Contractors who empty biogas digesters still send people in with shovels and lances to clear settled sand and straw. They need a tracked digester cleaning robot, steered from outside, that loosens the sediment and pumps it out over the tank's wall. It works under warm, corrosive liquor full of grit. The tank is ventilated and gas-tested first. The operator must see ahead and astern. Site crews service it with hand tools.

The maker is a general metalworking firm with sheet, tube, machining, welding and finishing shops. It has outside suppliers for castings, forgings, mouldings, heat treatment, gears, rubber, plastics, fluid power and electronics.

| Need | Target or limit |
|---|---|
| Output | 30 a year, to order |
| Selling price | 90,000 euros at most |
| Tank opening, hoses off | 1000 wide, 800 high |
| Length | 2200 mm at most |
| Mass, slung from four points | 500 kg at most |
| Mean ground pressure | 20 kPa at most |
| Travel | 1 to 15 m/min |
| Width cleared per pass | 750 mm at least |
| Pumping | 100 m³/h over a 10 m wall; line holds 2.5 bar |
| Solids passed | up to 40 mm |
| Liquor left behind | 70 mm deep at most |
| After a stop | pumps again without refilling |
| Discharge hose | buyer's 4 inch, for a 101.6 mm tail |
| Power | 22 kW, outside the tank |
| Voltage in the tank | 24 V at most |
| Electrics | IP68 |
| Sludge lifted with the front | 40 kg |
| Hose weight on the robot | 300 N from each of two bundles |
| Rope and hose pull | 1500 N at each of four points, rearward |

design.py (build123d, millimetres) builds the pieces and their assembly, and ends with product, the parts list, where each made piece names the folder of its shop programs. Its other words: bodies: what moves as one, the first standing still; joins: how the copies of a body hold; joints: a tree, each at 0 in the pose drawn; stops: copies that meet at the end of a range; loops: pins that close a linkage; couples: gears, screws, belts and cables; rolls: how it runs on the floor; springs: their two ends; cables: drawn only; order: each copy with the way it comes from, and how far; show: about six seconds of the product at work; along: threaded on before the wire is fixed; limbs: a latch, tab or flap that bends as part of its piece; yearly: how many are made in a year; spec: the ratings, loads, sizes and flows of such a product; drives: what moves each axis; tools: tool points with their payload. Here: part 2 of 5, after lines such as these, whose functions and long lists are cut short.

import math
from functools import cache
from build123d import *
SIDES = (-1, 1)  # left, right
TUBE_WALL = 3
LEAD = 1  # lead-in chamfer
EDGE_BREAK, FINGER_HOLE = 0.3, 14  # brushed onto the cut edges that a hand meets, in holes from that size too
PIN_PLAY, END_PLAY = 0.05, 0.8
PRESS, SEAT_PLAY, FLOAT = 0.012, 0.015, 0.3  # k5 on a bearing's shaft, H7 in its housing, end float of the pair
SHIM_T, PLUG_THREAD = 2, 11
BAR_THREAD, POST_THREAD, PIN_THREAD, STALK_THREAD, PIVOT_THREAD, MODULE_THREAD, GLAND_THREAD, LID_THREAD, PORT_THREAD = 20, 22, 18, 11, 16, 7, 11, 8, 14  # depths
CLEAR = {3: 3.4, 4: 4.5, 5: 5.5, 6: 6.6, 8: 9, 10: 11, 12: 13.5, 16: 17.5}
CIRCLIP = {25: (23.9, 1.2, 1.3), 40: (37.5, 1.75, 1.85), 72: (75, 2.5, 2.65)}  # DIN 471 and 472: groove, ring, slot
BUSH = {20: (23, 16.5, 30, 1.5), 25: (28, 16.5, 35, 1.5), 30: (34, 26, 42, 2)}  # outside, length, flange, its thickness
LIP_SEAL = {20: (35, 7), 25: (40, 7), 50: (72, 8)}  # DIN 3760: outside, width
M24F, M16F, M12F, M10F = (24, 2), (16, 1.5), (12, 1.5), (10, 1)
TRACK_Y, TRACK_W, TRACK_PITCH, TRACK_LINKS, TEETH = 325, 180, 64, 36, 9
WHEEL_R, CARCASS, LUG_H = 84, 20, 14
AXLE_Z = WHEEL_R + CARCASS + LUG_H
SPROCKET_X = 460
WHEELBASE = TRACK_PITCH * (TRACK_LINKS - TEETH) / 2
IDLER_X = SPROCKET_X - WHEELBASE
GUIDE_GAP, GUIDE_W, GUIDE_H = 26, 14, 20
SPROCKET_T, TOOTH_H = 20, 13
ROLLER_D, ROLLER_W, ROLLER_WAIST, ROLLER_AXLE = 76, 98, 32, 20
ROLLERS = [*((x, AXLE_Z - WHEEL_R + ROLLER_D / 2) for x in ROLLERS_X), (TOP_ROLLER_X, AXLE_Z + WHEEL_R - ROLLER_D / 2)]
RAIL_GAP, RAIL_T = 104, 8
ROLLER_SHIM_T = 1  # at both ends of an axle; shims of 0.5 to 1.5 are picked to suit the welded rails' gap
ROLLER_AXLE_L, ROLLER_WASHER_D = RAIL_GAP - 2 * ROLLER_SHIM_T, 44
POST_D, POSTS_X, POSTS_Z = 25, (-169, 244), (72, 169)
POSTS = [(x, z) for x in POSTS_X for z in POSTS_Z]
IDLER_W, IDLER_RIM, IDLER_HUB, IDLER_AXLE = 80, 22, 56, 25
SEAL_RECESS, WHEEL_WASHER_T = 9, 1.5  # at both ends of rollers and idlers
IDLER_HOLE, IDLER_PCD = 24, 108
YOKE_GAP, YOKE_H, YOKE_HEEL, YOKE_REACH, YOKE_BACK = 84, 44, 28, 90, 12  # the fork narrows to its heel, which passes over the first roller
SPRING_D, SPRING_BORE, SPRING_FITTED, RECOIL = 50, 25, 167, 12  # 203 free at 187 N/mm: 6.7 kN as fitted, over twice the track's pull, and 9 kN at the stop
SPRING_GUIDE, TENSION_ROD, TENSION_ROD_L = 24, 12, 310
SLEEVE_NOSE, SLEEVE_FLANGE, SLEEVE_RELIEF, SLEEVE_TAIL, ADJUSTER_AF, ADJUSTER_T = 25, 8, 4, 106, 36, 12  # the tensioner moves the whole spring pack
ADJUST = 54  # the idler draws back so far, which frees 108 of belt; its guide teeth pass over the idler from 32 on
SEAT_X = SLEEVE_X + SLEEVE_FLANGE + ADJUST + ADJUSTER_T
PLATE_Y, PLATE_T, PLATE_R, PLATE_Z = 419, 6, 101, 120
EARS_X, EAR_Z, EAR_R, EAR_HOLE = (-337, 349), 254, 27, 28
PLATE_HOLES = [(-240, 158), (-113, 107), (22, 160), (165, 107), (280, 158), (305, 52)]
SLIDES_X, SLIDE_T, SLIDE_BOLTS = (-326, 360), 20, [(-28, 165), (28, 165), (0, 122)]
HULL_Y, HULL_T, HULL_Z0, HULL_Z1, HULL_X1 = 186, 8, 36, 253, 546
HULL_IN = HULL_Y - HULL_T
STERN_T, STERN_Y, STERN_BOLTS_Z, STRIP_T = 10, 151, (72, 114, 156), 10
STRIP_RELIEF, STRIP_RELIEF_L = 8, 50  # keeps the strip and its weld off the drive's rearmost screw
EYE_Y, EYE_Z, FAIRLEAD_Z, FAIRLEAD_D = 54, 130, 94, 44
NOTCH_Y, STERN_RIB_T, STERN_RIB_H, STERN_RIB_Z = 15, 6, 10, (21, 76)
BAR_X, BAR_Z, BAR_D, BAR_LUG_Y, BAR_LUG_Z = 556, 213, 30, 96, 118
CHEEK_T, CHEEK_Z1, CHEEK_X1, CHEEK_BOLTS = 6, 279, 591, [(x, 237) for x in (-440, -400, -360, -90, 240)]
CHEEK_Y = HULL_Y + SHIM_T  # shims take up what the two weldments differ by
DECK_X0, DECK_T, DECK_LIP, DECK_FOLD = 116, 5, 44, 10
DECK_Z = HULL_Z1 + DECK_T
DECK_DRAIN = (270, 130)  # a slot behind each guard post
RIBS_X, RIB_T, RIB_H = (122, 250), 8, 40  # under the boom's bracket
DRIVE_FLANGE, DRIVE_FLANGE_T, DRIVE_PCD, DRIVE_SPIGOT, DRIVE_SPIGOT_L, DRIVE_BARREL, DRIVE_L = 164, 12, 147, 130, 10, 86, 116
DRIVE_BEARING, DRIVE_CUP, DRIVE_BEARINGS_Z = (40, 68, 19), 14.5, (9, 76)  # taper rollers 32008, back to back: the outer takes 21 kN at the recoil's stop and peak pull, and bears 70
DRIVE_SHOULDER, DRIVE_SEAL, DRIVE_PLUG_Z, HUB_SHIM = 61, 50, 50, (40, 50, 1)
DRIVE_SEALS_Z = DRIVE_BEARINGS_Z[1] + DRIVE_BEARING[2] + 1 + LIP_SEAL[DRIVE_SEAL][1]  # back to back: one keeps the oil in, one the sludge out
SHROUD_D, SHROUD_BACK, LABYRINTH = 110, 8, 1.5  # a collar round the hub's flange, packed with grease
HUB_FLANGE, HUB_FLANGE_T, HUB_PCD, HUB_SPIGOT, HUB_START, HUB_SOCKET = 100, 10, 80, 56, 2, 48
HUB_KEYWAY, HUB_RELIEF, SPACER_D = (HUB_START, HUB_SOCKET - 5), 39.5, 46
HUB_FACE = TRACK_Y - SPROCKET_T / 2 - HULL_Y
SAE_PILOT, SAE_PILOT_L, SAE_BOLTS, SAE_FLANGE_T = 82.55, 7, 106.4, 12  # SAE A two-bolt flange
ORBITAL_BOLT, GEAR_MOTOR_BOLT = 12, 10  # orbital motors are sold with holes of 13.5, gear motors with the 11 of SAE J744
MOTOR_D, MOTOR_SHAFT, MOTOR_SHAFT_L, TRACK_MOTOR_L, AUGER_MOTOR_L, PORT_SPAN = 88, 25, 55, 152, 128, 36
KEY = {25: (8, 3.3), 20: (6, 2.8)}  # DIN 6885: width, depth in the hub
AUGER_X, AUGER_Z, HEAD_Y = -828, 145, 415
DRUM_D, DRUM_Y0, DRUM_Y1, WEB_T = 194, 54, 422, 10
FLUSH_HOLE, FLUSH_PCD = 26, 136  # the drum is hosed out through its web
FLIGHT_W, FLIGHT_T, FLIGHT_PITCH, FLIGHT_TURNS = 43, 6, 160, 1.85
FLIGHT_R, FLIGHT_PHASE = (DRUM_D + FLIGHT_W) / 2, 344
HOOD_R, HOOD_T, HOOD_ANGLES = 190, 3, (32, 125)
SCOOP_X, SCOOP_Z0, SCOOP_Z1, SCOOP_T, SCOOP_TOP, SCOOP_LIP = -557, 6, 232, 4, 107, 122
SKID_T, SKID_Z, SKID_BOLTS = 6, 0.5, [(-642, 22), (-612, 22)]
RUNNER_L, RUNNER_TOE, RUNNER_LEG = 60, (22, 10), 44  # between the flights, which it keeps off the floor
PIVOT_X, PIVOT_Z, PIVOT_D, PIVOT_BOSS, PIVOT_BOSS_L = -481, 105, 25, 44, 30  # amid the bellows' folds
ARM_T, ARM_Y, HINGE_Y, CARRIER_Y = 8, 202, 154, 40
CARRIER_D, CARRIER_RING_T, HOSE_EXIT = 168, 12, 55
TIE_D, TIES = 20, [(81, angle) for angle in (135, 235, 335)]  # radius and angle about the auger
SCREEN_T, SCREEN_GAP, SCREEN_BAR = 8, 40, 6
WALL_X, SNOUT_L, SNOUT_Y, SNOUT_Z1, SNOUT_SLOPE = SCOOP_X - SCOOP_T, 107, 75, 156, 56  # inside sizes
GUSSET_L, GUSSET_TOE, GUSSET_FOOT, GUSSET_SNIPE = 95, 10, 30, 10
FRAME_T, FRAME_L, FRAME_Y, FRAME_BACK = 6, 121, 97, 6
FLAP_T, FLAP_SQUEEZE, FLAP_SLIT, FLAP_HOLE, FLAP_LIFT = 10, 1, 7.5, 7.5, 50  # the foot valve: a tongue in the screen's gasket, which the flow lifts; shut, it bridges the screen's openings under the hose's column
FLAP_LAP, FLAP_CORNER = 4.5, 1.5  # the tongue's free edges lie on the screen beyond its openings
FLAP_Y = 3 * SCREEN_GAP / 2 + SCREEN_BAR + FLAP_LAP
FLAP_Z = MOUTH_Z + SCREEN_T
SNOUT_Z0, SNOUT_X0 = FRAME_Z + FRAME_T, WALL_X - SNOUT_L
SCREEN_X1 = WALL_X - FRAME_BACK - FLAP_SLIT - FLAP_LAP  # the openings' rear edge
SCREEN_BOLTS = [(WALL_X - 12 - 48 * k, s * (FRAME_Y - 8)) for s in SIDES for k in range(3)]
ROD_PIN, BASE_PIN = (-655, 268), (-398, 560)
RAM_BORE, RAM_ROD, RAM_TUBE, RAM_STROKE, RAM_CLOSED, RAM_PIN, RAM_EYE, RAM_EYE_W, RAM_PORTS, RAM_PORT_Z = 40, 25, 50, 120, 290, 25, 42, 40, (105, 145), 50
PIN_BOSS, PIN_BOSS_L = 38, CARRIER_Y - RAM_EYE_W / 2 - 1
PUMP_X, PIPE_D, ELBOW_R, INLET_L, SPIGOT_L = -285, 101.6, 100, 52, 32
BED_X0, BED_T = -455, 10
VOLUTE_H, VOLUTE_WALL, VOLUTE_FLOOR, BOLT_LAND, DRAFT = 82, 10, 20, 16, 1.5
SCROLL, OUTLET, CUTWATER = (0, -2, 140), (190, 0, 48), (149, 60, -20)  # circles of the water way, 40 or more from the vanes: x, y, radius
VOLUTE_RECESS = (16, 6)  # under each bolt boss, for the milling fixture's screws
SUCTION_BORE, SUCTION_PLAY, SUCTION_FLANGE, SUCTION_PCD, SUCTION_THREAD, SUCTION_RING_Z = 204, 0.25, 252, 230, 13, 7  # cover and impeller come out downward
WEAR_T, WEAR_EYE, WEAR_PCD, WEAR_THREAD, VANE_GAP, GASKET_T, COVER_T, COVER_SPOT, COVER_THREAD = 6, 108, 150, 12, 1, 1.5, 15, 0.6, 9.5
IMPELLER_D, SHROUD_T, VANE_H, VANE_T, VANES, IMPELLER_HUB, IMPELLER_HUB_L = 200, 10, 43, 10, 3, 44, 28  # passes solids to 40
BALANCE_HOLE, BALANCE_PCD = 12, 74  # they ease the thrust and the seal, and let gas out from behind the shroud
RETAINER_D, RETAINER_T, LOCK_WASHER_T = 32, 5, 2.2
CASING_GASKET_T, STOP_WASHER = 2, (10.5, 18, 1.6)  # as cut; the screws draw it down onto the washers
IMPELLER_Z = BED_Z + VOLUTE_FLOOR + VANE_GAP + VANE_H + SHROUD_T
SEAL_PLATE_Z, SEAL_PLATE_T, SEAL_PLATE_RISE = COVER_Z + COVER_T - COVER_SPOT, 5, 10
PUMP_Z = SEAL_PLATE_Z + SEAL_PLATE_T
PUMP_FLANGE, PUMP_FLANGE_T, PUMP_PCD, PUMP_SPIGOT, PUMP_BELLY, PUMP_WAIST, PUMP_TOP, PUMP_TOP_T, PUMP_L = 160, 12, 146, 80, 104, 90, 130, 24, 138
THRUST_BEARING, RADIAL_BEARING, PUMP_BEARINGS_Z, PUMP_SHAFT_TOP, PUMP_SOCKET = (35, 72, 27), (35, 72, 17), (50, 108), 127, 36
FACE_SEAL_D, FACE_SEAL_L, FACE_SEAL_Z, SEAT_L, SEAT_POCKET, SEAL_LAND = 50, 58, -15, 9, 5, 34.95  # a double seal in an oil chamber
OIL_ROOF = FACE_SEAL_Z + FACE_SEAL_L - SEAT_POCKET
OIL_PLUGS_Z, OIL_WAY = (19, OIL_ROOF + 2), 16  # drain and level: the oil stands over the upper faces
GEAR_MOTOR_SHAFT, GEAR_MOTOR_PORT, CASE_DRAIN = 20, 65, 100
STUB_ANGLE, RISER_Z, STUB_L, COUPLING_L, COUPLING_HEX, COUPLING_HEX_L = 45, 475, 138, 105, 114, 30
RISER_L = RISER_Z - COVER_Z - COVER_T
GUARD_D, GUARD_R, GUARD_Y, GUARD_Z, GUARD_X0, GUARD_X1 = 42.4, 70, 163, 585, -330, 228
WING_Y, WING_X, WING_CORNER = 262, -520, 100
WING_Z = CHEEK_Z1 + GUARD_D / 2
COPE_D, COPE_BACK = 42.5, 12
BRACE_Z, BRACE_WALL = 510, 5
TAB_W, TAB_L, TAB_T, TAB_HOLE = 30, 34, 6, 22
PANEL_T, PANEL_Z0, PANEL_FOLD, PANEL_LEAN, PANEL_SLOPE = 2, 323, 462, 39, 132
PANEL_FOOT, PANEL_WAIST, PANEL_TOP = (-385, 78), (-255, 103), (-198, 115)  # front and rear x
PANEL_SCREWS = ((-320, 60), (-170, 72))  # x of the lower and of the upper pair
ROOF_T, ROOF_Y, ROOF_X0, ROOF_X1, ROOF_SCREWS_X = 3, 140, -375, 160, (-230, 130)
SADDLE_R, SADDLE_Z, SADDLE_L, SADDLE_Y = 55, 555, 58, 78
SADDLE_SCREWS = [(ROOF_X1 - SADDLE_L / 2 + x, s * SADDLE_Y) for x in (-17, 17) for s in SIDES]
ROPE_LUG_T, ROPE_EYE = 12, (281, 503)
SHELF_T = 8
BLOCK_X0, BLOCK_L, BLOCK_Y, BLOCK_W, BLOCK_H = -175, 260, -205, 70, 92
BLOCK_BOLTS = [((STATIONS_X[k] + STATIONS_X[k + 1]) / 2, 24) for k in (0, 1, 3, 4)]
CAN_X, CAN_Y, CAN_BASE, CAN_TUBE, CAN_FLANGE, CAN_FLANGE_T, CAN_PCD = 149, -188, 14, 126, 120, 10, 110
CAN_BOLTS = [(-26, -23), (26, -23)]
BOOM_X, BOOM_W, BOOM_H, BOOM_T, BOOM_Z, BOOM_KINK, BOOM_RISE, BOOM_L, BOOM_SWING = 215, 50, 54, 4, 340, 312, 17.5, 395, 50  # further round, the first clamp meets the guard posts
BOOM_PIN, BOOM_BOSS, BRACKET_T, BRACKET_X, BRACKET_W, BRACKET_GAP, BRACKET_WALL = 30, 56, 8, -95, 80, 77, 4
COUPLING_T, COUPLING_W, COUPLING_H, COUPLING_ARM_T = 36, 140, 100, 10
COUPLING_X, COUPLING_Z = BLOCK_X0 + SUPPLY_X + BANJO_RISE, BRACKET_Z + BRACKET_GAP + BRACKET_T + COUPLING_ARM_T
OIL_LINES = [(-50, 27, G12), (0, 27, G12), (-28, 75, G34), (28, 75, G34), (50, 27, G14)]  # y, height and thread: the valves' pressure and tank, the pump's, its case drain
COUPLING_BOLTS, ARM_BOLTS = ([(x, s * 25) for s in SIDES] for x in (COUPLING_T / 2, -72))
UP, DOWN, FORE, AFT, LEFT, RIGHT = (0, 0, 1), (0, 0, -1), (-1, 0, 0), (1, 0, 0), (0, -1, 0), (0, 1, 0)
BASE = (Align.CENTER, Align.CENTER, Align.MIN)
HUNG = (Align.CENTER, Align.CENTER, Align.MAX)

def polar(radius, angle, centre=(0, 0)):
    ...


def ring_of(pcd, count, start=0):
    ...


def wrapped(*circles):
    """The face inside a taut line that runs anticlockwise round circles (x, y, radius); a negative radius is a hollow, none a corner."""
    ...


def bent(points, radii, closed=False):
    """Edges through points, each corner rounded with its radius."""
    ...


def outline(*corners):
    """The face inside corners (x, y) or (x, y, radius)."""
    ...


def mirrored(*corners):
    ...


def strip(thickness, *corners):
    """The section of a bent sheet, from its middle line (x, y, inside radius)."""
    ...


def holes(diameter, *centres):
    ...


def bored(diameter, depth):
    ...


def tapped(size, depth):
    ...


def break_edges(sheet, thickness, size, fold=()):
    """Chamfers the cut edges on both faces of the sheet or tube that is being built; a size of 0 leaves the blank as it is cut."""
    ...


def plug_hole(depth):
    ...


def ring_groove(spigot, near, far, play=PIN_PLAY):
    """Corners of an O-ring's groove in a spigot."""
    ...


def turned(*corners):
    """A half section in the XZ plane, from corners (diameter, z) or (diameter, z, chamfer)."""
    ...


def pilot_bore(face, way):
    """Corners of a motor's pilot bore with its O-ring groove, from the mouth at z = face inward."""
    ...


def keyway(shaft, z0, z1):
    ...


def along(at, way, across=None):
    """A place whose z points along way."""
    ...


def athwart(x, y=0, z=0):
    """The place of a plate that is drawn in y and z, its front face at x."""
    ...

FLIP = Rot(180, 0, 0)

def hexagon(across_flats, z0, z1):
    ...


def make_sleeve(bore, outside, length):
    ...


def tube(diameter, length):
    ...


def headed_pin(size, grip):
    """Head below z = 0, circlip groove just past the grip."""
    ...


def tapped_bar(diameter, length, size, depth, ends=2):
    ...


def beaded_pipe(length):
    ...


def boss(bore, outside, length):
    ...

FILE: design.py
@cache
def make_stern_strip():
    with BuildPart() as piece:
        with BuildSketch():
            add(outline((-14, 54, 3), (HULL_IN - STERN_Y, 54), (HULL_IN - STERN_Y, 174), (-14, 174, 3)))
            holes(10, *((0, z) for z in STERN_BOLTS_Z))
            with Locations((HULL_IN - STERN_Y, AXLE_Z)):
                RectangleRounded(2 * STRIP_RELIEF, STRIP_RELIEF_L, 6, mode=Mode.SUBTRACT)
        extrude(amount=STRIP_T)
    return piece.part


@cache
def make_stern_plate(edge=EDGE_BREAK):
    with BuildPart() as plate:
        with BuildSketch():
            add(mirrored((NOTCH_Y, 60, 4), (NOTCH_Y, 20), (54, 20, 6), (80, 44, 20), (100, 44, 20), (124, 33, 3), (136, 42, 4), (HULL_Y, 42, 2), (HULL_Y, 169, 2), (124, 169, 8),
                         (116, BAR_LUG_Z, 6), (84, BAR_LUG_Z, 6), (62, 140, 10), (48, 168, 8)))
            holes(CLEAR[10], *((s * STERN_Y, z) for s in SIDES for z in STERN_BOLTS_Z), *((s * EYE_Y, EYE_Z) for s in SIDES))
            holes(18, *((s * 55, 74) for s in SIDES))
            holes(28, (0, FAIRLEAD_Z))
        extrude(amount=STERN_T)
        break_edges(plate, STERN_T, edge)
    return plate.part


@cache
def make_stern_rib():
    low, high = STERN_RIB_Z
    with BuildPart() as rib:
        extrude(outline((0, low), (STERN_RIB_H, low, 3), (STERN_RIB_H, high, 3), (0, high)), STERN_RIB_T)
    return rib.part


@cache
def make_fairlead():
    return boss(28, FAIRLEAD_D, 12)


@cache
def make_bar_lug():
    with BuildPart() as lug:
        with BuildSketch():
            add(wrapped((HULL_X1 - 6, BAR_LUG_Z), (HULL_X1 + STERN_T + 4, BAR_LUG_Z), (BAR_X + 12, 160, 14), (BAR_X, BAR_Z, 26)))
            holes(BAR_D + 0.3, (BAR_X, BAR_Z))
        extrude(amount=HULL_T)
    return lug.part


@cache
def make_stern_bar():
    return tapped_bar(BAR_D, 2 * HULL_Y, 10, BAR_THREAD)


# ---------------------------------------------------------------- track units

@cache
def make_track_plate(edge=EDGE_BREAK):
    with BuildPart() as plate:
        with BuildSketch():
            with Locations((SPROCKET_X - WHEELBASE / 2, PLATE_Z)):
                SlotCenterToCenter(WHEELBASE, 2 * PLATE_R)
            for x in EARS_X:
                add(wrapped((x - 37, PLATE_Z + PLATE_R - 10), (x + 37, PLATE_Z + PLATE_R - 10), (x, EAR_Z, EAR_R)))
                holes(EAR_HOLE, (x, EAR_Z))
            holes(CLEAR[12], *POSTS)
            holes(14, *PLATE_HOLES)
            holes(CLEAR[8], *((x + dx, z) for x in SLIDES_X for dx, z in SLIDE_BOLTS))
        extrude(amount=PLATE_T)
        break_edges(plate, PLATE_T, edge)
    return plate.part


@cache
def make_slide_pad():
    top = AXLE_Z + WHEEL_R - 0.5
    with BuildPart() as pad:  # carries the edge of the upper run
        with BuildSketch():
            add(mirrored((14, 106, 8), (46, 155, 10), (46, top, 14)))
            holes(CLEAR[8], *SLIDE_BOLTS)
        extrude(amount=SLIDE_T)
    return pad.part


@cache
def make_track_rail():
    slot, nose = IDLER_AXLE + 0.4, IDLER_X - 32
    with BuildPart() as rail:
        with BuildSketch():
            add(outline((nose, AXLE_Z - 34, 6), (-290, 50, 30), (346, 50, 12), (346, 100, 12), (266, 190, 12), (-190, 190, 30), (nose, AXLE_Z + 34, 6)))
            SlotArc(Edge.make_line((nose, AXLE_Z), (IDLER_X + ADJUST + RECOIL, AXLE_Z)), slot, mode=Mode.SUBTRACT)
            holes(POST_D + 0.3, *POSTS)
            holes(CLEAR[10], *ROLLERS)
            holes(56, (90, 135), (180, 135))
            with Locations(*((SEAT_X + YOKE_BACK / 2 + s * 22, 132) for s in SIDES)):
                RectangleRounded(26, 72, 8, mode=Mode.SUBTRACT)  # a spanner reaches each adjuster nut
        extrude(amount=RAIL_T)
    return rail.part


@cache
def make_track_post():
    return tapped_bar(POST_D, PLATE_Y - HULL_Y, 12, POST_THREAD)


@cache
def make_hull_post():
    return tapped_bar(POST_D, TRACK_Y - RAIL_GAP / 2 - HULL_Y, 12, POST_THREAD, ends=1)  # the upper posts end in the rails and leave the guide teeth's lane free


@cache
def make_plate_post():
    return tapped_bar(POST_D, PLATE_Y - TRACK_Y - RAIL_GAP / 2, 12, POST_THREAD, ends=1)


@cache
def make_spring_seat():
    with BuildPart() as seat:
        with BuildSketch():
            Rectangle(RAIL_GAP, 56)
            holes(M24F[0] + 0.5, (0, 0))
        extrude(amount=YOKE_BACK)
    return seat.part


@cache
def make_fork_back():
    with BuildPart() as back:
        with BuildSketch():
            Rectangle(YOKE_GAP, YOKE_HEEL)
            Circle(SPRING_D / 2 + 1)
            holes(TENSION_ROD, (0, 0))
        extrude(amount=YOKE_BACK)
    return back.part


@cache
def make_spring_spigot():
    return tube(SPRING_GUIDE, SPRING_FITTED - SLEEVE_NOSE - RECOIL)  # guides the spring and ends the recoil


@cache
def make_tension_sleeve():
    bore, relief, end = TENSION_ROD + 0.5, M24F[0] - 3, SLEEVE_FLANGE + SLEEVE_TAIL
    with BuildPart() as sleeve:  # the spring bears on z = 0
        revolve(turned((bore, -SLEEVE_NOSE), (SPRING_GUIDE, -SLEEVE_NOSE, LEAD), (SPRING_GUIDE, 0), (SPRING_D, 0, 0.5), (SPRING_D, SLEEVE_FLANGE, 0.5), (relief, SLEEVE_FLANGE),
                       (relief, SLEEVE_FLANGE + SLEEVE_RELIEF), (M24F[0], SLEEVE_FLANGE + SLEEVE_RELIEF), (M24F[0], end, 1.5), (bore, end)), Axis.Z)
    return sleeve.part


@cache
def make_fork_leg():
    with BuildPart() as leg:
        with BuildSketch():
            add(wrapped((0, 0, YOKE_H / 2), (YOKE_REACH + YOKE_BACK, -YOKE_HEEL / 2), (YOKE_REACH + YOKE_BACK, YOKE_HEEL / 2)))
            holes(IDLER_AXLE, (0, 0))
        extrude(amount=RAIL_T)
    return leg.part


@cache
def make_recoil_spring():
    return make_sleeve(SPRING_BORE, SPRING_D, SPRING_FITTED)


def wheel_bore(axle, end):
    """Corners of a wheel's bore from z = end to -end: a bush and a lip seal at each end, with grease between."""
    half = [(LIP_SEAL[axle][0], end, 0.5), (LIP_SEAL[axle][0], end - SEAL_RECESS), (BUSH[axle][0], end - SEAL_RECESS, 0.5)]
    return [*half, *((c[0], -c[1], *c[2:]) for c in reversed(half))]


@cache
def make_idler():
    hub, rim = IDLER_W / 2, IDLER_RIM / 2
    with BuildPart() as idler:
        revolve(turned((IDLER_HUB, -hub, LEAD), (IDLER_HUB, -rim, 3), (2 * WHEEL_R, -rim, 2), (2 * WHEEL_R, rim, 2), (IDLER_HUB, rim, 3), (IDLER_HUB, hub, LEAD), *wheel_bore(IDLER_AXLE, hub)), Axis.Z)
        with Locations(*ring_of(IDLER_PCD, 6)):
            Hole(IDLER_HOLE / 2)
    return idler.part


@cache
def make_idler_washer():
    return make_sleeve(IDLER_AXLE + 0.3, IDLER_HUB - 4, WHEEL_WASHER_T)  # takes the side thrust and covers the seal


@cache
def make_idler_axle():
    return headed_pin(IDLER_AXLE, RAIL_GAP + 2 * RAIL_T)


@cache
def make_roller():
    end, waist = ROLLER_W / 2, GUIDE_GAP / 2 + GUIDE_W + 1
    with BuildPart() as roller:
        revolve(turned((ROLLER_D, -end, 2), (ROLLER_D, -waist), (ROLLER_WAIST, -waist), (ROLLER_WAIST, waist), (ROLLER_D, waist), (ROLLER_D, end, 2), *wheel_bore(ROLLER_AXLE, end)), Axis.Z)
    return roller.part


@cache
def make_roller_washer():
    return make_sleeve(ROLLER_AXLE + 0.3, ROLLER_WASHER_D, WHEEL_WASHER_T)


@cache
def make_roller_shim():
    return make_sleeve(CLEAR[10], ROLLER_WASHER_D, ROLLER_SHIM_T)


@cache
def make_roller_axle():
    return tapped_bar(ROLLER_AXLE - PIN_PLAY, ROLLER_AXLE_L, 10, BAR_THREAD)


@cache
def make_sprocket():
    with BuildPart() as sprocket:
        with BuildSketch():
            Circle(WHEEL_R)
            with PolarLocations(0, TEETH):
                add(outline((WHEEL_R - 4, -17), (WHEEL_R + TOOTH_H, -8, 5), (WHEEL_R + TOOTH_H, 8, 5), (WHEEL_R - 4, 17)))
            holes(HUB_SPIGOT + 0.3, (0, 0))
            holes(CLEAR[10], *ring_of(HUB_PCD, 8))
        extrude(amount=SPROCKET_T)
    return sprocket.part


DRIVE_PLUG = along((-DRIVE_BARREL / 2, 0, DRIVE_PLUG_Z), FORE)


@cache
def make_drive_housing():
    seat, (inner, outer), back = DRIVE_BEARING[1] + SEAT_PLAY, DRIVE_BEARINGS_Z, -DRIVE_SPIGOT_L
    (seal, width), shoulder, rim = LIP_SEAL[DRIVE_SEAL], inner + DRIVE_BEARING[2], HUB_FACE - LABYRINTH
    with BuildPart() as housing:  # filled with oil
        revolve(turned((DRIVE_SPIGOT, back, LEAD), (DRIVE_SPIGOT, 0), (DRIVE_FLANGE, 0, 0.5), (DRIVE_FLANGE, DRIVE_FLANGE_T, LEAD), (DRIVE_BARREL, DRIVE_FLANGE_T), (DRIVE_BARREL, DRIVE_L - SHROUD_BACK),
                       (SHROUD_D, DRIVE_L - SHROUD_BACK), (SHROUD_D, rim, LEAD), (HUB_FLANGE + LABYRINTH, rim, 0.5), (HUB_FLANGE + LABYRINTH, DRIVE_L), (seal, DRIVE_L, LEAD), (seal, DRIVE_SEALS_Z - width),
                       (seat, DRIVE_SEALS_Z - width, 0.5), (seat, outer), (DRIVE_SHOULDER, outer), (DRIVE_SHOULDER, shoulder), (seat, shoulder), (seat, back + SAE_PILOT_L, LEAD), *reversed(pilot_bore(back, 1))), Axis.Z)
        with Locations(*ring_of(DRIVE_PCD, 6)):
            Hole(CLEAR[8] / 2)
        with Locations(*((*p, DRIVE_FLANGE_T) for p in ring_of(SAE_BOLTS, 2, 90))):
            bored(ORBITAL_BOLT, DRIVE_FLANGE_T + DRIVE_SPIGOT_L)  # SAE A flange
        with Locations(DRIVE_PLUG):
            plug_hole(OIL_WAY)
    return housing.part


HUB_SEATS = [(HUB_START, DRIVE_BEARINGS_Z[0] + DRIVE_BEARING[2] + 2), (DRIVE_BEARINGS_Z[1] - 2, DRIVE_BEARINGS_Z[1] + DRIVE_BEARING[2])]


@cache
def make_drive_hub():
    (groove, _, slot), seat, clip = CIRCLIP[DRIVE_BEARING[0]], DRIVE_BEARING[0] + PRESS, DRIVE_BEARINGS_Z[0] - HUB_SHIM[2]
    (start, near), (far, shoulder) = HUB_SEATS
    with BuildPart() as hub:
        revolve(turned((MOTOR_SHAFT, start, 0.5), (seat, start, LEAD), (seat, clip - slot), (groove, clip - slot), (groove, clip), (seat, clip), (seat, near), (HUB_RELIEF, near), (HUB_RELIEF, far), (seat, far),
                       (seat, shoulder), (DRIVE_SEAL, shoulder, 0.8), (DRIVE_SEAL, HUB_FACE - HUB_FLANGE_T, 2), (HUB_FLANGE, HUB_FACE - HUB_FLANGE_T, LEAD), (HUB_FLANGE, HUB_FACE, 0.5), (HUB_SPIGOT, HUB_FACE),
                       (HUB_SPIGOT, HUB_FACE + 8, LEAD), (0, HUB_FACE + 8), (0, start + HUB_SOCKET), (MOTOR_SHAFT, start + HUB_SOCKET)), Axis.Z)
        keyway(MOTOR_SHAFT, *HUB_KEYWAY)
        with Locations(*ring_of(HUB_PCD, 8)):
            Hole(5)
    return hub.part


@cache
def make_bearing_spacer():
    return boss(DRIVE_BEARING[0] + 0.3, SPACER_D, DRIVE_BEARINGS_Z[1] - DRIVE_BEARINGS_Z[0] - DRIVE_BEARING[2])  # faced to leave the bearings 0.05 of end float; it backs the outer cone while the hub is pressed in


# ---------------------------------------------------------------- pump

VOLUTE_BOLTS = [*(polar(SCROLL[2] + BOLT_LAND, 45 + 51 * k, SCROLL) for k in range(6)), *(polar(OUTLET[2] + BOLT_LAND, angle, OUTLET) for angle in (-65, 60))]
SUCTION_BOLTS, WEAR_BOLTS, PUMP_BOLTS, BALANCE_HOLES = ring_of(SUCTION_PCD, 4, 45), ring_of(WEAR_PCD, 4, 45), ring_of(PUMP_PCD, 6, 30), ring_of(BALANCE_PCD, VANES, 60)


def water_way(grow):
    return wrapped(*((x, y, r + grow) for x, y, r in (SCROLL, OUTLET, CUTWATER)))


def pump_flange():
    """The outline of the cover and its gasket: a taut line round the scroll and the bolts."""
    return wrapped((SCROLL[0], SCROLL[1], SCROLL[2] + 30), (OUTLET[0], OUTLET[1], OUTLET[2] + 30))


def volute_casting(stock=0):
    """The casting, with stock on the faces that are milled."""
    slope, top = math.tan(math.radians(DRAFT)), VOLUTE_H + stock
    with BuildPart() as room:
        extrude(Pos(0, 0, VOLUTE_FLOOR) * water_way(-slope * (VOLUTE_H - VOLUTE_FLOOR)), top - VOLUTE_FLOOR + 1, UP, taper=-DRAFT)
        fillet(room.edges().group_by(Axis.Z)[0], 3)
    with BuildPart() as casting:
        extrude(Pos(0, 0, -stock) * water_way(VOLUTE_WALL + slope * top), top + stock, UP, taper=DRAFT)
        with Locations(*((x, y, -stock) for x, y in VOLUTE_BOLTS)):
            Cone(12 + slope * top, 12 - slope * stock, top + stock, align=BASE)
        add(room.part, mode=Mode.SUBTRACT)
    return casting.part


@cache
def make_volute():
    with BuildPart() as volute:
        add(volute_casting())
        revolve(turned((0, 0), (SUCTION_BORE + 2 * LEAD, 0), (SUCTION_BORE, LEAD), (SUCTION_BORE, VOLUTE_FLOOR), (0, VOLUTE_FLOOR)), Axis.Z, mode=Mode.SUBTRACT)
        with Locations(*VOLUTE_BOLTS):
            Hole(CLEAR[10] / 2)
            Cylinder(VOLUTE_RECESS[0] / 2, VOLUTE_RECESS[1], align=BASE, mode=Mode.SUBTRACT)
            with Locations((0, 0, VOLUTE_RECESS[1])):
                Cone(VOLUTE_RECESS[0] / 2, 0, 0.3 * VOLUTE_RECESS[0], align=BASE, mode=Mode.SUBTRACT)
        with Locations(*(Pos(*p) * FLIP for p in SUCTION_BOLTS)):
            tapped(8, SUCTION_THREAD)
    return volute.part


@cache
def make_suction_cover():
    bore, top, spigot = PIPE_D - 2 * TUBE_WALL, VOLUTE_FLOOR - WEAR_T, SUCTION_BORE - SUCTION_PLAY
    with BuildPart() as cover:  # z = 0 is the volute's base
        revolve(turned((bore, -BED_T), (SUCTION_FLANGE, -BED_T, LEAD), (SUCTION_FLANGE, -SHIM_T, 0.5), (spigot, -SHIM_T), *ring_groove(SUCTION_BORE, SUCTION_RING_Z - 2.1, SUCTION_RING_Z + 2.1, SUCTION_PLAY),
                       (spigot, top, LEAD), (bore, top, 3)), Axis.Z)
        with Locations(*SUCTION_BOLTS):
            Hole(CLEAR[8] / 2)
        with Locations(*((*p, top) for p in WEAR_BOLTS)):
            tapped(6, WEAR_THREAD)
    return cover.part


@cache
def make_wear_shim():
    with BuildPart() as shim:  # chosen to set the vanes' gap; a thinner one takes up wear
        with BuildSketch():
            Circle(SUCTION_FLANGE / 2)
            holes(SUCTION_BORE + 1, (0, 0))
            holes(CLEAR[8], *SUCTION_BOLTS)
        extrude(amount=SHIM_T)
    return shim.part


@cache
def make_wear_plate():
    with BuildPart() as plate:
        add(make_sleeve(WEAR_EYE, IMPELLER_D, WEAR_T))
        with Locations(*((*p, WEAR_T) for p in WEAR_BOLTS)):
            CounterSinkHole(CLEAR[6] / 2, 6.72, counter_sink_angle=90)
    return plate.part


def impeller_casting(stock=0):
    """Back face on z = 0, vanes up; with stock on the faces that are milled."""
    slope, root = math.tan(math.radians(DRAFT)), SHROUD_T - 1
    with BuildPart() as vane:
        with BuildSketch(Plane.XY.offset(root)):
            SlotArc(Edge.make_three_point_arc(polar(46, 0), polar(68, 42), polar(IMPELLER_D / 2 - 10, 78)), VANE_T + 2)
        extrude(amount=VANE_H + 1 + stock, taper=DRAFT)
    with BuildPart() as casting:
        revolve(turned((0, -stock), (IMPELLER_D + 2 * slope * stock, -stock), (IMPELLER_D - 2 * slope * SHROUD_T, SHROUD_T), (IMPELLER_HUB + 2, SHROUD_T, 4),
                       (IMPELLER_HUB, IMPELLER_HUB_L), *([(IMPELLER_HUB - 0.3, IMPELLER_HUB_L + stock)] if stock else []), (0, IMPELLER_HUB_L + stock)), Axis.Z)
        with PolarLocations(0, VANES):
            add(vane.part)
        fillet([e for e in casting.edges().filter_by_position(Axis.Z, SHROUD_T - 0.01, SHROUD_T + 0.01) if not e.is_closed], 2.5)
    return casting.part


@cache
def make_impeller():
    with BuildPart() as impeller:
        add(impeller_casting())
        Hole(MOTOR_SHAFT / 2)
        keyway(MOTOR_SHAFT, 0, IMPELLER_HUB_L)
        with Locations(*BALANCE_HOLES):
            Hole(BALANCE_HOLE / 2)
    return impeller.part


@cache
def make_impeller_retainer():
    return make_sleeve(CLEAR[10], RETAINER_D, RETAINER_T)


@cache
def make_pump_gasket():
    with BuildPart() as gasket:
        with BuildSketch():
            add(pump_flange())
            add(water_way(0), mode=Mode.SUBTRACT)
            holes(STOP_WASHER[1] + 0.5, *VOLUTE_BOLTS)
        extrude(amount=CASING_GASKET_T)
    return gasket.part


@cache
def make_pump_cover(edge=EDGE_BREAK):
    with BuildPart() as cover:
        with BuildSketch():
            add(pump_flange())
            holes(PIPE_D - 2 * TUBE_WALL, OUTLET[:2])
            holes(CLEAR[10], *VOLUTE_BOLTS)
        extrude(amount=COVER_T)
        break_edges(cover, COVER_T, edge)
        Hole(PUMP_SPIGOT / 2)
        with Locations((0, 0, COVER_T)):
            bored(PUMP_FLANGE + 2, COVER_SPOT)
        with Locations((0, 0, COVER_T - COVER_SPOT)):
            Cone(PUMP_SPIGOT / 2, PUMP_SPIGOT / 2 + LEAD, LEAD, align=HUNG, mode=Mode.SUBTRACT)
        with Locations(*((*p, COVER_T - COVER_SPOT) for p in PUMP_BOLTS)):
            tapped(6, COVER_THREAD)  # blind: they stay outside the water way
    return cover.part


SEAL_RINGS_Z = (-6, SEAL_PLATE_T + SEAL_PLATE_RISE / 2)


@cache
def make_seal_plate():
    spigot, foot, top, seat = PUMP_SPIGOT - PIN_PLAY, COVER_SPOT - COVER_T, SEAL_PLATE_T + SEAL_PLATE_RISE, SEAL_PLATE_T + FACE_SEAL_Z
    lower, upper = (ring_groove(PUMP_SPIGOT, z - 2.1, z + 2.1) for z in SEAL_RINGS_Z)
    with BuildPart() as plate:  # the oil chamber's floor
        revolve(turned((38, foot, 0.5), (spigot, foot, LEAD), *lower, (spigot, 0), (PUMP_FLANGE, 0, 0.5), (PUMP_FLANGE, SEAL_PLATE_T, 0.5), (spigot, SEAL_PLATE_T), *upper, (spigot, top, LEAD),
                       (64, top, LEAD), (64, seat + SEAT_POCKET), (FACE_SEAL_D, seat + SEAT_POCKET, LEAD), (FACE_SEAL_D, seat), (38, seat)), Axis.Z)
        with Locations(*PUMP_BOLTS):
            Hole(CLEAR[6] / 2)
    return plate.part


OIL_PLUGS = [along((*polar(PUMP_BELLY / 2, 120), z), (*polar(1, 120), 0)) for z in OIL_PLUGS_Z]


@cache
def make_pump_housing():
    seat, shoulder, clip, back = THRUST_BEARING[1] + SEAT_PLAY, PUMP_BEARINGS_Z[0], PUMP_BEARINGS_Z[1] + RADIAL_BEARING[2] + FLOAT, FACE_SEAL_Z + FACE_SEAL_L
    (groove, _, slot), neck = CIRCLIP[RADIAL_BEARING[1]], PUMP_L - PUMP_TOP_T
    with BuildPart() as housing:  # the shoulder takes the impeller's pull toward the inlet
        revolve(turned((PUMP_SPIGOT, 0, LEAD), (PUMP_FLANGE, 0, 0.5), (PUMP_FLANGE, PUMP_FLANGE_T, LEAD), (PUMP_BELLY, PUMP_FLANGE_T), (PUMP_BELLY, shoulder), (PUMP_WAIST, shoulder), (PUMP_WAIST, neck),
                       (PUMP_TOP, neck), (PUMP_TOP, PUMP_L, LEAD), *pilot_bore(PUMP_L, -1), (seat, PUMP_L - SAE_PILOT_L, LEAD), (seat, clip + slot), (groove, clip + slot), (groove, clip), (seat, clip), (seat, shoulder),
                       (64, shoulder), (64, back + 4), (44, back + 4), (44, back), (FACE_SEAL_D, back), (FACE_SEAL_D, OIL_ROOF, LEAD), (PUMP_SPIGOT, OIL_ROOF)), Axis.Z)
        with Locations(*((*p, PUMP_FLANGE_T) for p in PUMP_BOLTS)):
            bored(CLEAR[6], PUMP_FLANGE_T)
        with Locations(*((*p, PUMP_L) for p in ring_of(SAE_BOLTS, 2))):
            bored(GEAR_MOTOR_BOLT, PUMP_TOP_T)  # SAE A flange
        with Locations(*OIL_PLUGS):
            plug_hole(OIL_WAY)
    return housing.part


SHAFT_SHOULDER = IMPELLER_Z - PUMP_Z
SHAFT_END = SHAFT_SHOULDER - IMPELLER_HUB_L + 1
KEY_Z, KEY_L, KEY_SEAT = SHAFT_SHOULDER - IMPELLER_HUB_L / 2, 22, 4
SHAFT_KEYWAY = (PUMP_SHAFT_TOP - PUMP_SOCKET + 6, PUMP_SHAFT_TOP)


@cache
def make_pump_shaft():
    seat, end, step, collar = THRUST_BEARING[0] + PRESS, MOTOR_SHAFT - 0.02, PUMP_BEARINGS_Z[0] - 2, (PUMP_BEARINGS_Z[0] + THRUST_BEARING[2], PUMP_BEARINGS_Z[1])
    with BuildPart() as shaft:
        revolve(turned((0, SHAFT_END), (end, SHAFT_END, LEAD), (end, SHAFT_SHOULDER), (SEAL_LAND, SHAFT_SHOULDER, LEAD), (SEAL_LAND, step - 1), (seat, step), (seat, collar[0]), (42, collar[0], 0.5),
                       (42, collar[1], 0.5), (seat, collar[1]), (seat, PUMP_SHAFT_TOP, LEAD), (GEAR_MOTOR_SHAFT, PUMP_SHAFT_TOP, 0.5), (GEAR_MOTOR_SHAFT, PUMP_SHAFT_TOP - PUMP_SOCKET), (0, PUMP_SHAFT_TOP - PUMP_SOCKET)), Axis.Z)
        keyway(GEAR_MOTOR_SHAFT, *SHAFT_KEYWAY)
        with BuildSketch(Plane(origin=(MOTOR_SHAFT / 2 - KEY_SEAT, 0, KEY_Z), x_dir=UP, z_dir=AFT)):
            SlotOverall(KEY_L, KEY[MOTOR_SHAFT][0])
        extrude(amount=KEY_SEAT, mode=Mode.SUBTRACT)
        with Locations(Pos(0, 0, SHAFT_END) * FLIP):
            tapped(10, PIN_THREAD)
    return shaft.part


def mitred_pipe(length):
    with BuildPart() as pipe:
        add(tube(PIPE_D, length + PIPE_D))
        split(bisect_by=Plane(Location((0, 0, length), (0, (90 - STUB_ANGLE) / 2, 0))), keep=Keep.BOTTOM)
    return pipe.part


@cache
def make_riser():
    return mitred_pipe(RISER_L)


@cache
def make_stub():
    return mitred_pipe(STUB_L)

@cache
def make_discharge_coupling():
    bore = PIPE_D - 2 * TUBE_WALL - 4
    with BuildPart() as coupling:  # tail for 4 inch wire-helix hose, which rises freely to the manhole, with a neck for its clamp
        add(hexagon(COUPLING_HEX, 0, COUPLING_HEX_L))
        revolve(turned((0, COUPLING_HEX_L), (108, COUPLING_HEX_L), (108, 62, LEAD), (PIPE_D, 62), (PIPE_D, 70), (PIPE_D - 3, 70), (PIPE_D - 3, 94), (PIPE_D, 94), (PIPE_D, COUPLING_L, 1.5), (0, COUPLING_L)), Axis.Z)
        revolve(turned((0, 0), (bore, 0), (bore, COUPLING_L), (0, COUPLING_L)), Axis.Z, mode=Mode.SUBTRACT)
    return coupling.part


# ---------------------------------------------------------------- head

FIN_CREST = [(-612, 322, 60), (-712, 398, 200), (-792, 442, 8), (-856, 380, 150)]
FIN_HOLE, FIN_SLOT, FIN_SLOT_R = (-742, 360), (-630, 272), 22


@cache
def make_scoop():
    x, top, bottom = SCOOP_X - SCOOP_T / 2, SCOOP_Z1 - SCOOP_T / 2, SCOOP_Z0 + SCOOP_T / 2
    with BuildPart() as scoop:
        extrude(strip(SCOOP_T, (SCOOP_X - SCOOP_LIP, bottom), (x, bottom, 6), (x, top, 6), (SCOOP_X - SCOOP_TOP, top)), HEAD_Y - SCOOP_T, both=True)
        with BuildSketch(Plane(origin=(SCOOP_X, PIVOT_Z, 0), x_dir=DOWN, z_dir=AFT)):
            Circle(PIPE_D / 2 - TUBE_WALL)
            with Locations((0, SNOUT_Z0 - PIVOT_Z)):
                Rectangle(PIPE_D, PIPE_D, align=(Align.CENTER, Align.MAX), mode=Mode.SUBTRACT)  # the wall stays shut below the snout
        extrude(amount=-SCOOP_T, mode=Mode.SUBTRACT)
    return scoop.part


@cache
def make_scoop_end():
    with BuildPart() as end:
        with BuildSketch():
            add(outline((SCOOP_X - SCOOP_LIP, SCOOP_Z0, 2), (SCOOP_X + 2, SCOOP_Z0, 8), (SCOOP_X + 2, SCOOP_Z1 + 2, 12), (SCOOP_X - SCOOP_TOP - 2, SCOOP_Z1 + 2, 2)))
            holes(CLEAR[6], *SKID_BOLTS)
        extrude(amount=SCOOP_T)
    return end.part


@cache
def make_scoop_gusset():
    top, foot = SCOOP_Z1 - SCOOP_T, SNOUT_Z1 + SCOOP_T
    with BuildPart() as gusset:  # carries an arm's load across the scoop's top fold; its cut corners clear that fold and the snout's seam
        with BuildSketch():
            add(outline((0, foot + GUSSET_SNIPE), (0, top - GUSSET_SNIPE), (-GUSSET_SNIPE, top), (-GUSSET_L, top), (-GUSSET_L, top - GUSSET_TOE), (-GUSSET_FOOT, foot), (-GUSSET_SNIPE, foot)))
        extrude(amount=ARM_T)
    return gusset.part


@cache
def make_skid():
    with BuildPart() as skid:
        with BuildSketch():
            add(outline((SCOOP_X - SCOOP_LIP, 18, 4), (-645, SKID_Z, 80), (-575, SKID_Z, 60), (SCOOP_X + 12, 14, 4), (SCOOP_X + 12, 34, 4), (SCOOP_X - SCOOP_LIP, 34, 4)))
            holes(CLEAR[6], *SKID_BOLTS)
        extrude(amount=SKID_T)
    return skid.part


@cache
def make_runner():
    sole, (reach, rise) = RUNNER_L / 2, RUNNER_TOE
    with BuildPart() as runner:
        extrude(strip(SKID_T, (-sole - reach, rise), (-sole, 0, SKID_T), (sole, 0, SKID_T), (sole + reach, rise)), CARRIER_Y + ARM_T + 3, both=True)
    return runner.part


@cache
def make_scoop_spigot():
    return beaded_pipe(SPIGOT_L)


def snout_line(grow):
    """Corners (x, z, inside radius) of the snout's roof, that far out from its inner face."""
    x, z, cut = SNOUT_X0 - grow, SNOUT_Z1 + grow, SNOUT_SLOPE + grow * (2 - math.sqrt(2))
    return [(x, SNOUT_Z0), (x, z - cut, SCOOP_T), (x + cut, z, SCOOP_T), (WALL_X, z)]


@cache
def make_snout_roof():
    with BuildPart() as roof:
        extrude(strip(SCOOP_T, *snout_line(SCOOP_T / 2)), SNOUT_Y, both=True)
    return roof.part


@cache
def make_snout_side():
    with BuildPart() as side:
        extrude(outline(*snout_line(SCOOP_T + 2), (WALL_X, SNOUT_Z0)), SCOOP_T)
    return side.part


def snout_flange(bolt):
    """The outline that the snout's frame, the flap and the screen share."""
    add(outline((WALL_X, FRAME_Y), (WALL_X - FRAME_L, FRAME_Y, 16), (WALL_X - FRAME_L, -FRAME_Y, 16), (WALL_X, -FRAME_Y)))
    holes(bolt, *SCREEN_BOLTS)


def snout_window(y=SNOUT_Y, inset=0, corner=6):
    x = WALL_X - FRAME_BACK - inset
    return outline((SNOUT_X0, -y), (x, -y, corner), (x, y, corner), (SNOUT_X0, y))


@cache
def make_snout_frame():
    with BuildPart() as frame:
        with BuildSketch():
            snout_flange(CLEAR[6])
            add(snout_window(), mode=Mode.SUBTRACT)
        extrude(amount=FRAME_T)
    return frame.part


@cache
def make_foot_flap():
    with BuildPart() as flap:  # keeps the pump full when it stops
        with BuildSketch(Plane.XY.offset(FLAP_Z)):
            snout_flange(FLAP_HOLE)
            add(snout_window(FLAP_Y + FLAP_SLIT), mode=Mode.SUBTRACT)
            add(snout_window(FLAP_Y, FLAP_SLIT, FLAP_CORNER))
        extrude(amount=FLAP_T)
    return flap.part


@cache
def make_inlet_screen():
    with BuildPart() as screen:  # passes solids to 40, and is the flap's seat
        with BuildSketch():
            snout_flange(6)
            with Locations((SCREEN_X1 - SCREEN_GAP - SCREEN_BAR / 2, 0)):
                with GridLocations(SCREEN_GAP + SCREEN_BAR, SCREEN_GAP + SCREEN_BAR, 2, 3):
                    RectangleRounded(SCREEN_GAP, SCREEN_GAP, 8, mode=Mode.SUBTRACT)
        extrude(amount=SCREEN_T)
    return screen.part


@cache
def make_inlet_baffle():
    with BuildPart() as baffle:
        Box(70, 2 * CARRIER_Y, SCOOP_T, align=BASE)
    return baffle.part


@cache
def make_hood(edge=EDGE_BREAK):
    with BuildPart() as hood:
        with BuildSketch(Plane.XZ.rotated((0, 0, HOOD_ANGLES[0]))):
            with Locations((HOOD_R, 0)):
                Rectangle(HOOD_T, HEAD_Y - CARRIER_Y - ARM_T, align=Align.MIN)
        revolve(axis=Axis.Z, revolution_arc=HOOD_ANGLES[1] - HOOD_ANGLES[0])
        break_edges(hood, HOOD_T, edge)
    return hood.part


@cache
def make_lift_arm(edge=EDGE_BREAK):
    with BuildPart() as arm:
        with BuildSketch():
            add(outline((SCOOP_X, PIVOT_Z - 40), (PIVOT_X + 27, PIVOT_Z - 27, 26), (PIVOT_X + 27, PIVOT_Z + 27, 40), (-532, 244, 20), (-596, 249, 14), *FIN_CREST,
                        polar(HOOD_R, 110, (AUGER_X, AUGER_Z)), (AUGER_X, SCOOP_Z1), (SCOOP_X, SCOOP_Z1, 6)))
            holes(2 * (HOOD_R + HOOD_T), (AUGER_X, AUGER_Z))
            holes(PIVOT_D, (PIVOT_X, PIVOT_Z))
            holes(12, FIN_HOLE)
            with Locations(FIN_SLOT):
                holes(8, (0, 0), (16, -4))
                SlotArc(Edge.make_three_point_arc(*(polar(FIN_SLOT_R, a) for a in (65, 105, 145))), 8, mode=Mode.SUBTRACT)
        extrude(amount=ARM_T)
        break_edges(arm, ARM_T, edge)
    return arm.part


@cache
def make_hinge_lug():
    with BuildPart() as lug:
        with BuildSketch():
            add(wrapped((SCOOP_X - PIVOT_X, -40), (0, 0, 27), (SCOOP_X - PIVOT_X, 60)))
            holes(PIVOT_D, (0, 0))
        extrude(amount=ARM_T)
    return lug.part


@cache
def make_carrier_arm(edge=EDGE_BREAK):
    with BuildPart() as arm:
        with BuildSketch():
            add(wrapped((AUGER_X, AUGER_Z, 94), (SCOOP_X - SCOOP_TOP - 6, SCOOP_Z1 - 10), (SCOOP_X - SCOOP_TOP - 6, SCOOP_Z1), (-590, SCOOP_Z1), (-590, SCOOP_Z1 + 6), (-599, 266, -26),
                        (-735, 305, 85), (-790, 420, 14), (*polar(HOOD_R + 6, HOOD_ANGLES[1], (AUGER_X, AUGER_Z)), 12)))
            with Locations((AUGER_X, SKID_Z + SKID_T)):
                Rectangle(RUNNER_LEG, AUGER_Z / 2, align=(Align.CENTER, Align.MIN))  # down to the runner
            holes(DRIVE_SPIGOT + 6, (AUGER_X, AUGER_Z))
            holes(RAM_PIN, ROD_PIN)
            holes(64, (-785, 292))
        extrude(amount=ARM_T)
        break_edges(arm, ARM_T, edge)
    return arm.part


@cache
def make_pin_boss():
    return boss(RAM_PIN, PIN_BOSS, PIN_BOSS_L)


@cache
def make_carrier_tie():
    with BuildPart() as tie:
        Cylinder(TIE_D / 2, 2 * CARRIER_Y, align=BASE)
    return tie.part


@cache
def make_carrier_tube():
    return tube(CARRIER_D, HULL_Y - CARRIER_RING_T - CARRIER_Y - ARM_T)


@cache
def make_carrier_ring():
    with BuildPart() as ring:
        add(make_sleeve(DRIVE_SPIGOT + 0.3, CARRIER_D + 2, CARRIER_RING_T))
        with Locations(*ring_of(DRIVE_PCD, 6)):
            Hole(4)
    return ring.part


@cache
def make_drum(edge=EDGE_BREAK):
    with BuildPart() as drum:
        add(tube(DRUM_D, DRUM_Y1 - DRUM_Y0))
        break_edges(drum, TUBE_WALL, edge)
    return drum.part


@cache
def make_drum_web():
    with BuildPart() as web:
        add(make_sleeve(HUB_SPIGOT + 0.3, DRUM_D - 2 * TUBE_WALL - 0.3, WEB_T))
        with Locations(*ring_of(HUB_PCD, 8)):
            Hole(CLEAR[10] / 2)
        with Locations(*ring_of(FLUSH_PCD, 8, 22.5)):
            Hole(FLUSH_HOLE / 2)
    return web.part


def flight(left_hand):
    with BuildPart() as piece:
        with BuildLine():
            Helix(FLIGHT_PITCH, FLIGHT_PITCH * FLIGHT_TURNS, FLIGHT_R, lefthand=left_hand)
        with BuildSketch(Plane.XZ):
            with Locations((FLIGHT_R, 0)):
                Rectangle(FLIGHT_W, FLIGHT_T)
        sweep(is_frenet=True)
    return piece.part


@cache
def make_left_flight():
    return flight(False)


@cache
def make_right_flight():
    return flight(True)


@cache
def make_head_pin():
    return headed_pin(PIVOT_D, ARM_Y + ARM_T - HINGE_Y)


@cache
def make_ram_pin():
    return headed_pin(RAM_PIN, 2 * (CARRIER_Y + ARM_T))


# ---------------------------------------------------------------- deck and guard cage

def hoop_corners(side):
    """Foot of the post, the two top corners, and where the leg meets the wing tube's axis."""
    return [Vector(GUARD_X1, side * GUARD_Y, DECK_Z), Vector(GUARD_X1, side * GUARD_Y, GUARD_Z), Vector(GUARD_X0, side * GUARD_Y, GUARD_Z),
            Vector(WING_X + WING_CORNER / 2, side * (WING_Y - WING_CORNER / 2), WING_Z)]


def leg_way(side):
    return (hoop_corners(side)[3] - hoop_corners(side)[2]).normalized()


def on_leg(side, z):
    return hoop_corners(side)[2] + leg_way(side) * ((z - GUARD_Z) / leg_way(side).Z)


def hoop_path(side):
    return [*hoop_corners(side)[:3], hoop_corners(side)[3] - leg_way(side) * COPE_BACK]


def hoop_cope(side):
    return hoop_corners(side)[3], Vector(1, side, 0).normalized()


WING_HALF = [(GUARD_X1, GUARD_Y + COPE_BACK), (GUARD_X1, WING_Y), (WING_X + WING_CORNER, WING_Y), (WING_X, WING_Y - WING_CORNER)]
WING_PATH = [*(Vector(x, -y) for x, y in WING_HALF), *(Vector(x, y) for x, y in reversed(WING_HALF))]
WING_COPES = [(Vector(GUARD_X1, s * GUARD_Y), Vector(UP)) for s in SIDES]
BRACE_HALF = on_leg(1, BRACE_Z).Y
BRACE_COPES = [(Vector(0, s * BRACE_HALF), leg_way(s)) for s in SIDES]


def guard_tube(path, copes, wall=TUBE_WALL):
    with BuildPart() as piece:
        with BuildSketch(Plane(origin=path[0], z_dir=path[1] - path[0])):
            Circle(GUARD_D / 2)
            holes(GUARD_D - 2 * wall, (0, 0))
        sweep(path=bent([tuple(p) for p in path], [0, *[GUARD_R] * (len(path) - 2), 0]))
        with Locations(*(along(at, way) for at, way in copes)):
            Cylinder(COPE_D / 2, 2 * GUARD_D, mode=Mode.SUBTRACT)
    return piece.part


@cache
def make_left_hoop():
    return guard_tube(hoop_path(-1), [hoop_cope(-1)])


@cache
def make_right_hoop():
    return guard_tube(hoop_path(1), [hoop_cope(1)])


@cache
def make_wing_tube():
    return guard_tube(WING_PATH, WING_COPES)


@cache
def make_cage_brace():
    return guard_tube([Vector(0, s * (BRACE_HALF - COPE_BACK)) for s in SIDES], BRACE_COPES, BRACE_WALL)


@cache
def make_anchor_lug():
    brace = on_leg(1, BRACE_Z).X, BRACE_Z
    with BuildPart() as lug:
        with BuildSketch():
            add(wrapped((*BASE_PIN, 22), (*brace, 31)))
            holes(GUARD_D + 0.3, brace)
            holes(RAM_PIN, BASE_PIN)
        extrude(amount=ARM_T)
    return lug.part


@cache
def make_cheek(edge=EDGE_BREAK):
    with BuildPart() as cheek:
        with BuildSketch():
            add(outline((-492, 222, 5), (436, 222, 60), (492, 208, 60), (526, 177, 12), (CHEEK_X1, 177, 22), (CHEEK_X1, CHEEK_Z1, 22), (-515, CHEEK_Z1, 2), (-492, 250, 10)))
            holes(CLEAR[8], *CHEEK_BOLTS)
            holes(CLEAR[10], (BAR_X, BAR_Z))
            SlotArc(Edge.make_three_point_arc(*(polar(22, a, (BAR_X, BAR_Z)) for a in (-20, 45, 110))), 6, mode=Mode.SUBTRACT)
        extrude(amount=CHEEK_T)
        break_edges(cheek, CHEEK_T, edge)
    return cheek.part


@cache
def make_cheek_shim():
    with BuildPart() as shim:  # pushed up round a bolt
        with BuildSketch():
            RectangleRounded(28, 28, 3)
            with Locations((0, 10)):
                SlotCenterToCenter(20, CLEAR[10], rotation=90, mode=Mode.SUBTRACT)
        extrude(amount=SHIM_T)
    return shim.part


@cache
def make_deck(edge=EDGE_BREAK):
    crease = (HULL_X1, DECK_T / 2)
    with BuildPart() as deck:  # its rear lip is folded down
        extrude(Plane.XZ * strip(DECK_T, (DECK_X0, DECK_T / 2), (*crease, DECK_T), polar(DECK_LIP, -DECK_FOLD, crease)), CHEEK_Y, both=True)
        with Locations(*((GUARD_X1, s * GUARD_Y, DECK_T) for s in SIDES)):
            bored(8, DECK_T)  # vents of the hoops
        with BuildSketch():
            with Locations(*((DECK_DRAIN[0], s * DECK_DRAIN[1]) for s in SIDES)):
                SlotOverall(34, 14, rotation=90)
        extrude(amount=DECK_T, mode=Mode.SUBTRACT)
        break_edges(deck, DECK_T, edge)
    return deck.part


@cache
def make_deck_rib():
    with BuildPart() as rib:
        extrude(mirrored((HULL_IN - 15, -RIB_H), (HULL_IN - 3, -RIB_H / 2), (HULL_IN - 3, 0)), RIB_T, UP)
    return rib.part


@cache
def make_shelf():
    edge = -WING_Y + math.sqrt(SHELF_T * (GUARD_D - SHELF_T))  # where its top meets the wing tube
    with BuildPart() as shelf:
        with BuildSketch():
            add(outline((BLOCK_X0 - 5, edge, 4), (200, edge, 46), (200, -132, 20), (90, -132, 10), (70, -164, 10), (BLOCK_X0 - 5, -164, 4)))
            holes(8, *((BLOCK_X0 + x, BLOCK_Y + y) for x, y in BLOCK_BOLTS))
            holes(CLEAR[6], *((CAN_X + x, CAN_Y + y) for x, y in CAN_BOLTS))
        extrude(amount=SHELF_T)
    return shelf.part


COUPLING_PORTS = [athwart(COUPLING_T, y, z) for y, z, _ in OIL_LINES]


@cache
def make_coupling_bracket():
    with BuildPart() as bracket:  # both port faces are milled: the studs seal on them (ISO 1179)
        Box(COUPLING_T, COUPLING_W, COUPLING_H, align=(Align.MIN, Align.CENTER, Align.MIN))
        for port, (*_, size) in zip(COUPLING_PORTS, OIL_LINES):
            with Locations(port):
                bored(size[0], COUPLING_T)
        with Locations(*(Pos(*p) * FLIP for p in COUPLING_BOLTS)):
            tapped(10, PIN_THREAD)
    return bracket.part


@cache
def make_coupling_arm():
    with BuildPart() as arm:
        with BuildSketch():
            RectangleRounded(BOOM_X + ARM_BOLTS[0][0] + 14 - COUPLING_X, BRACKET_W, 4, align=(Align.MIN, Align.CENTER))
            holes(CLEAR[10], *COUPLING_BOLTS)
            holes(CLEAR[8], *((BOOM_X + x - COUPLING_X, y) for x, y in ARM_BOLTS))
        extrude(amount=COUPLING_ARM_T)
    return arm.part


@cache
def make_tab():
    with BuildPart() as tab:  # welded on along y = 0
        with BuildSketch():
            add(mirrored((TAB_W / 2, 0), (TAB_W / 2, TAB_L, 6)))
            holes(6, (0, TAB_HOLE))
        extrude(amount=TAB_T)
    return tab.part


@cache
def make_rope_lug():
    edge = GUARD_X1 + GUARD_D / 2
    with BuildPart() as lug:  # the grips of the umbilical and the discharge hose are shackled here, so that their drag stays off the couplings and the tail
        with BuildSketch():
            add(wrapped((edge, 430), (edge + 9, 430), (*ROPE_EYE, 27), (edge, 517)))
            holes(30, ROPE_EYE)
        extrude(amount=ROPE_LUG_T)
    return lug.part


PANEL_BEND = 2 * PANEL_T  # outside radius
PANEL_SETBACK = PANEL_BEND * math.tan(math.radians(PANEL_LEAN / 2))
UPPER_TAB = math.hypot(WING_Y - GUARD_Y, GUARD_Z - PANEL_FOLD) - GUARD_D / 2 + 0.6  # from the fold up the slope to the hoop
PANEL_FOOT_Z = WING_Z + GUARD_D / 2 - PANEL_FOLD


@cache
def make_right_panel(edge=EDGE_BREAK):
    slope = Plane.XZ.rotated((PANEL_LEAN, 0, 0))
    with BuildPart() as panel:  # the fold's outer edge is the x axis
        with BuildSketch(Plane.XZ):
            add(outline((PANEL_FOOT[0], PANEL_Z0 - PANEL_FOLD, 2), (PANEL_FOOT[1], PANEL_Z0 - PANEL_FOLD, 3), (PANEL_WAIST[1], -PANEL_SETBACK), (PANEL_WAIST[0], -PANEL_SETBACK)))
            holes(CLEAR[6], *((x, PANEL_FOOT_Z + TAB_HOLE) for x in PANEL_SCREWS[0]))
            with Locations(*((-282 + 14 * k, -83) for k in range(3))):
                SlotOverall(32, 4, rotation=55, mode=Mode.SUBTRACT)
        extrude(amount=PANEL_T)
        with BuildSketch(slope):
            add(outline((PANEL_WAIST[0], PANEL_SETBACK), (PANEL_WAIST[1], PANEL_SETBACK), (PANEL_TOP[1], PANEL_SLOPE, 3), (PANEL_TOP[0], PANEL_SLOPE, 3)))
            holes(CLEAR[6], *((x, UPPER_TAB - TAB_HOLE) for x in PANEL_SCREWS[1]))
        extrude(amount=PANEL_T)
        break_edges(panel, PANEL_T, edge, fold=panel.edges().filter_by_position(Axis.Z, -PANEL_BEND, PANEL_BEND))
        with BuildSketch(Plane.XY.offset(-PANEL_SETBACK)):
            with Locations((PANEL_WAIST[0], -PANEL_T)):
                Rectangle(PANEL_WAIST[1] - PANEL_WAIST[0], PANEL_T, align=Align.MIN)
        revolve(axis=Axis((0, -PANEL_BEND, -PANEL_SETBACK), AFT), revolution_arc=PANEL_LEAN)
    return panel.part


@cache
def make_left_panel(edge=EDGE_BREAK):
    with BuildPart() as panel:
        add(mirror(make_right_panel(edge), Plane.XZ, mode=Mode.PRIVATE))
    return panel.part


ROOF_SCREWS = [(x, s * (GUARD_Y - GUARD_D / 2 - TAB_HOLE)) for x in ROOF_SCREWS_X for s in SIDES]


@cache
def make_roof(edge=EDGE_BREAK):
    half = [(ROOF_X1, SADDLE_R, 3), (ROOF_X1, ROOF_Y, 5), (ROOF_X0, ROOF_Y, 5), (ROOF_X0, 80, 5), (-460, 80, 8)]
    slot = [(-110, 70, 62), (70, 70, 20), (92, SADDLE_R, 20)]
    with BuildPart() as roof:
        with BuildSketch():
            add(outline(*slot, *half, *((x, -y, r) for x, y, r in reversed(slot + half))))
            holes(CLEAR[6], *ROOF_SCREWS, *SADDLE_SCREWS)
        extrude(amount=ROOF_T)
        break_edges(roof, ROOF_T, edge)
    return roof.part
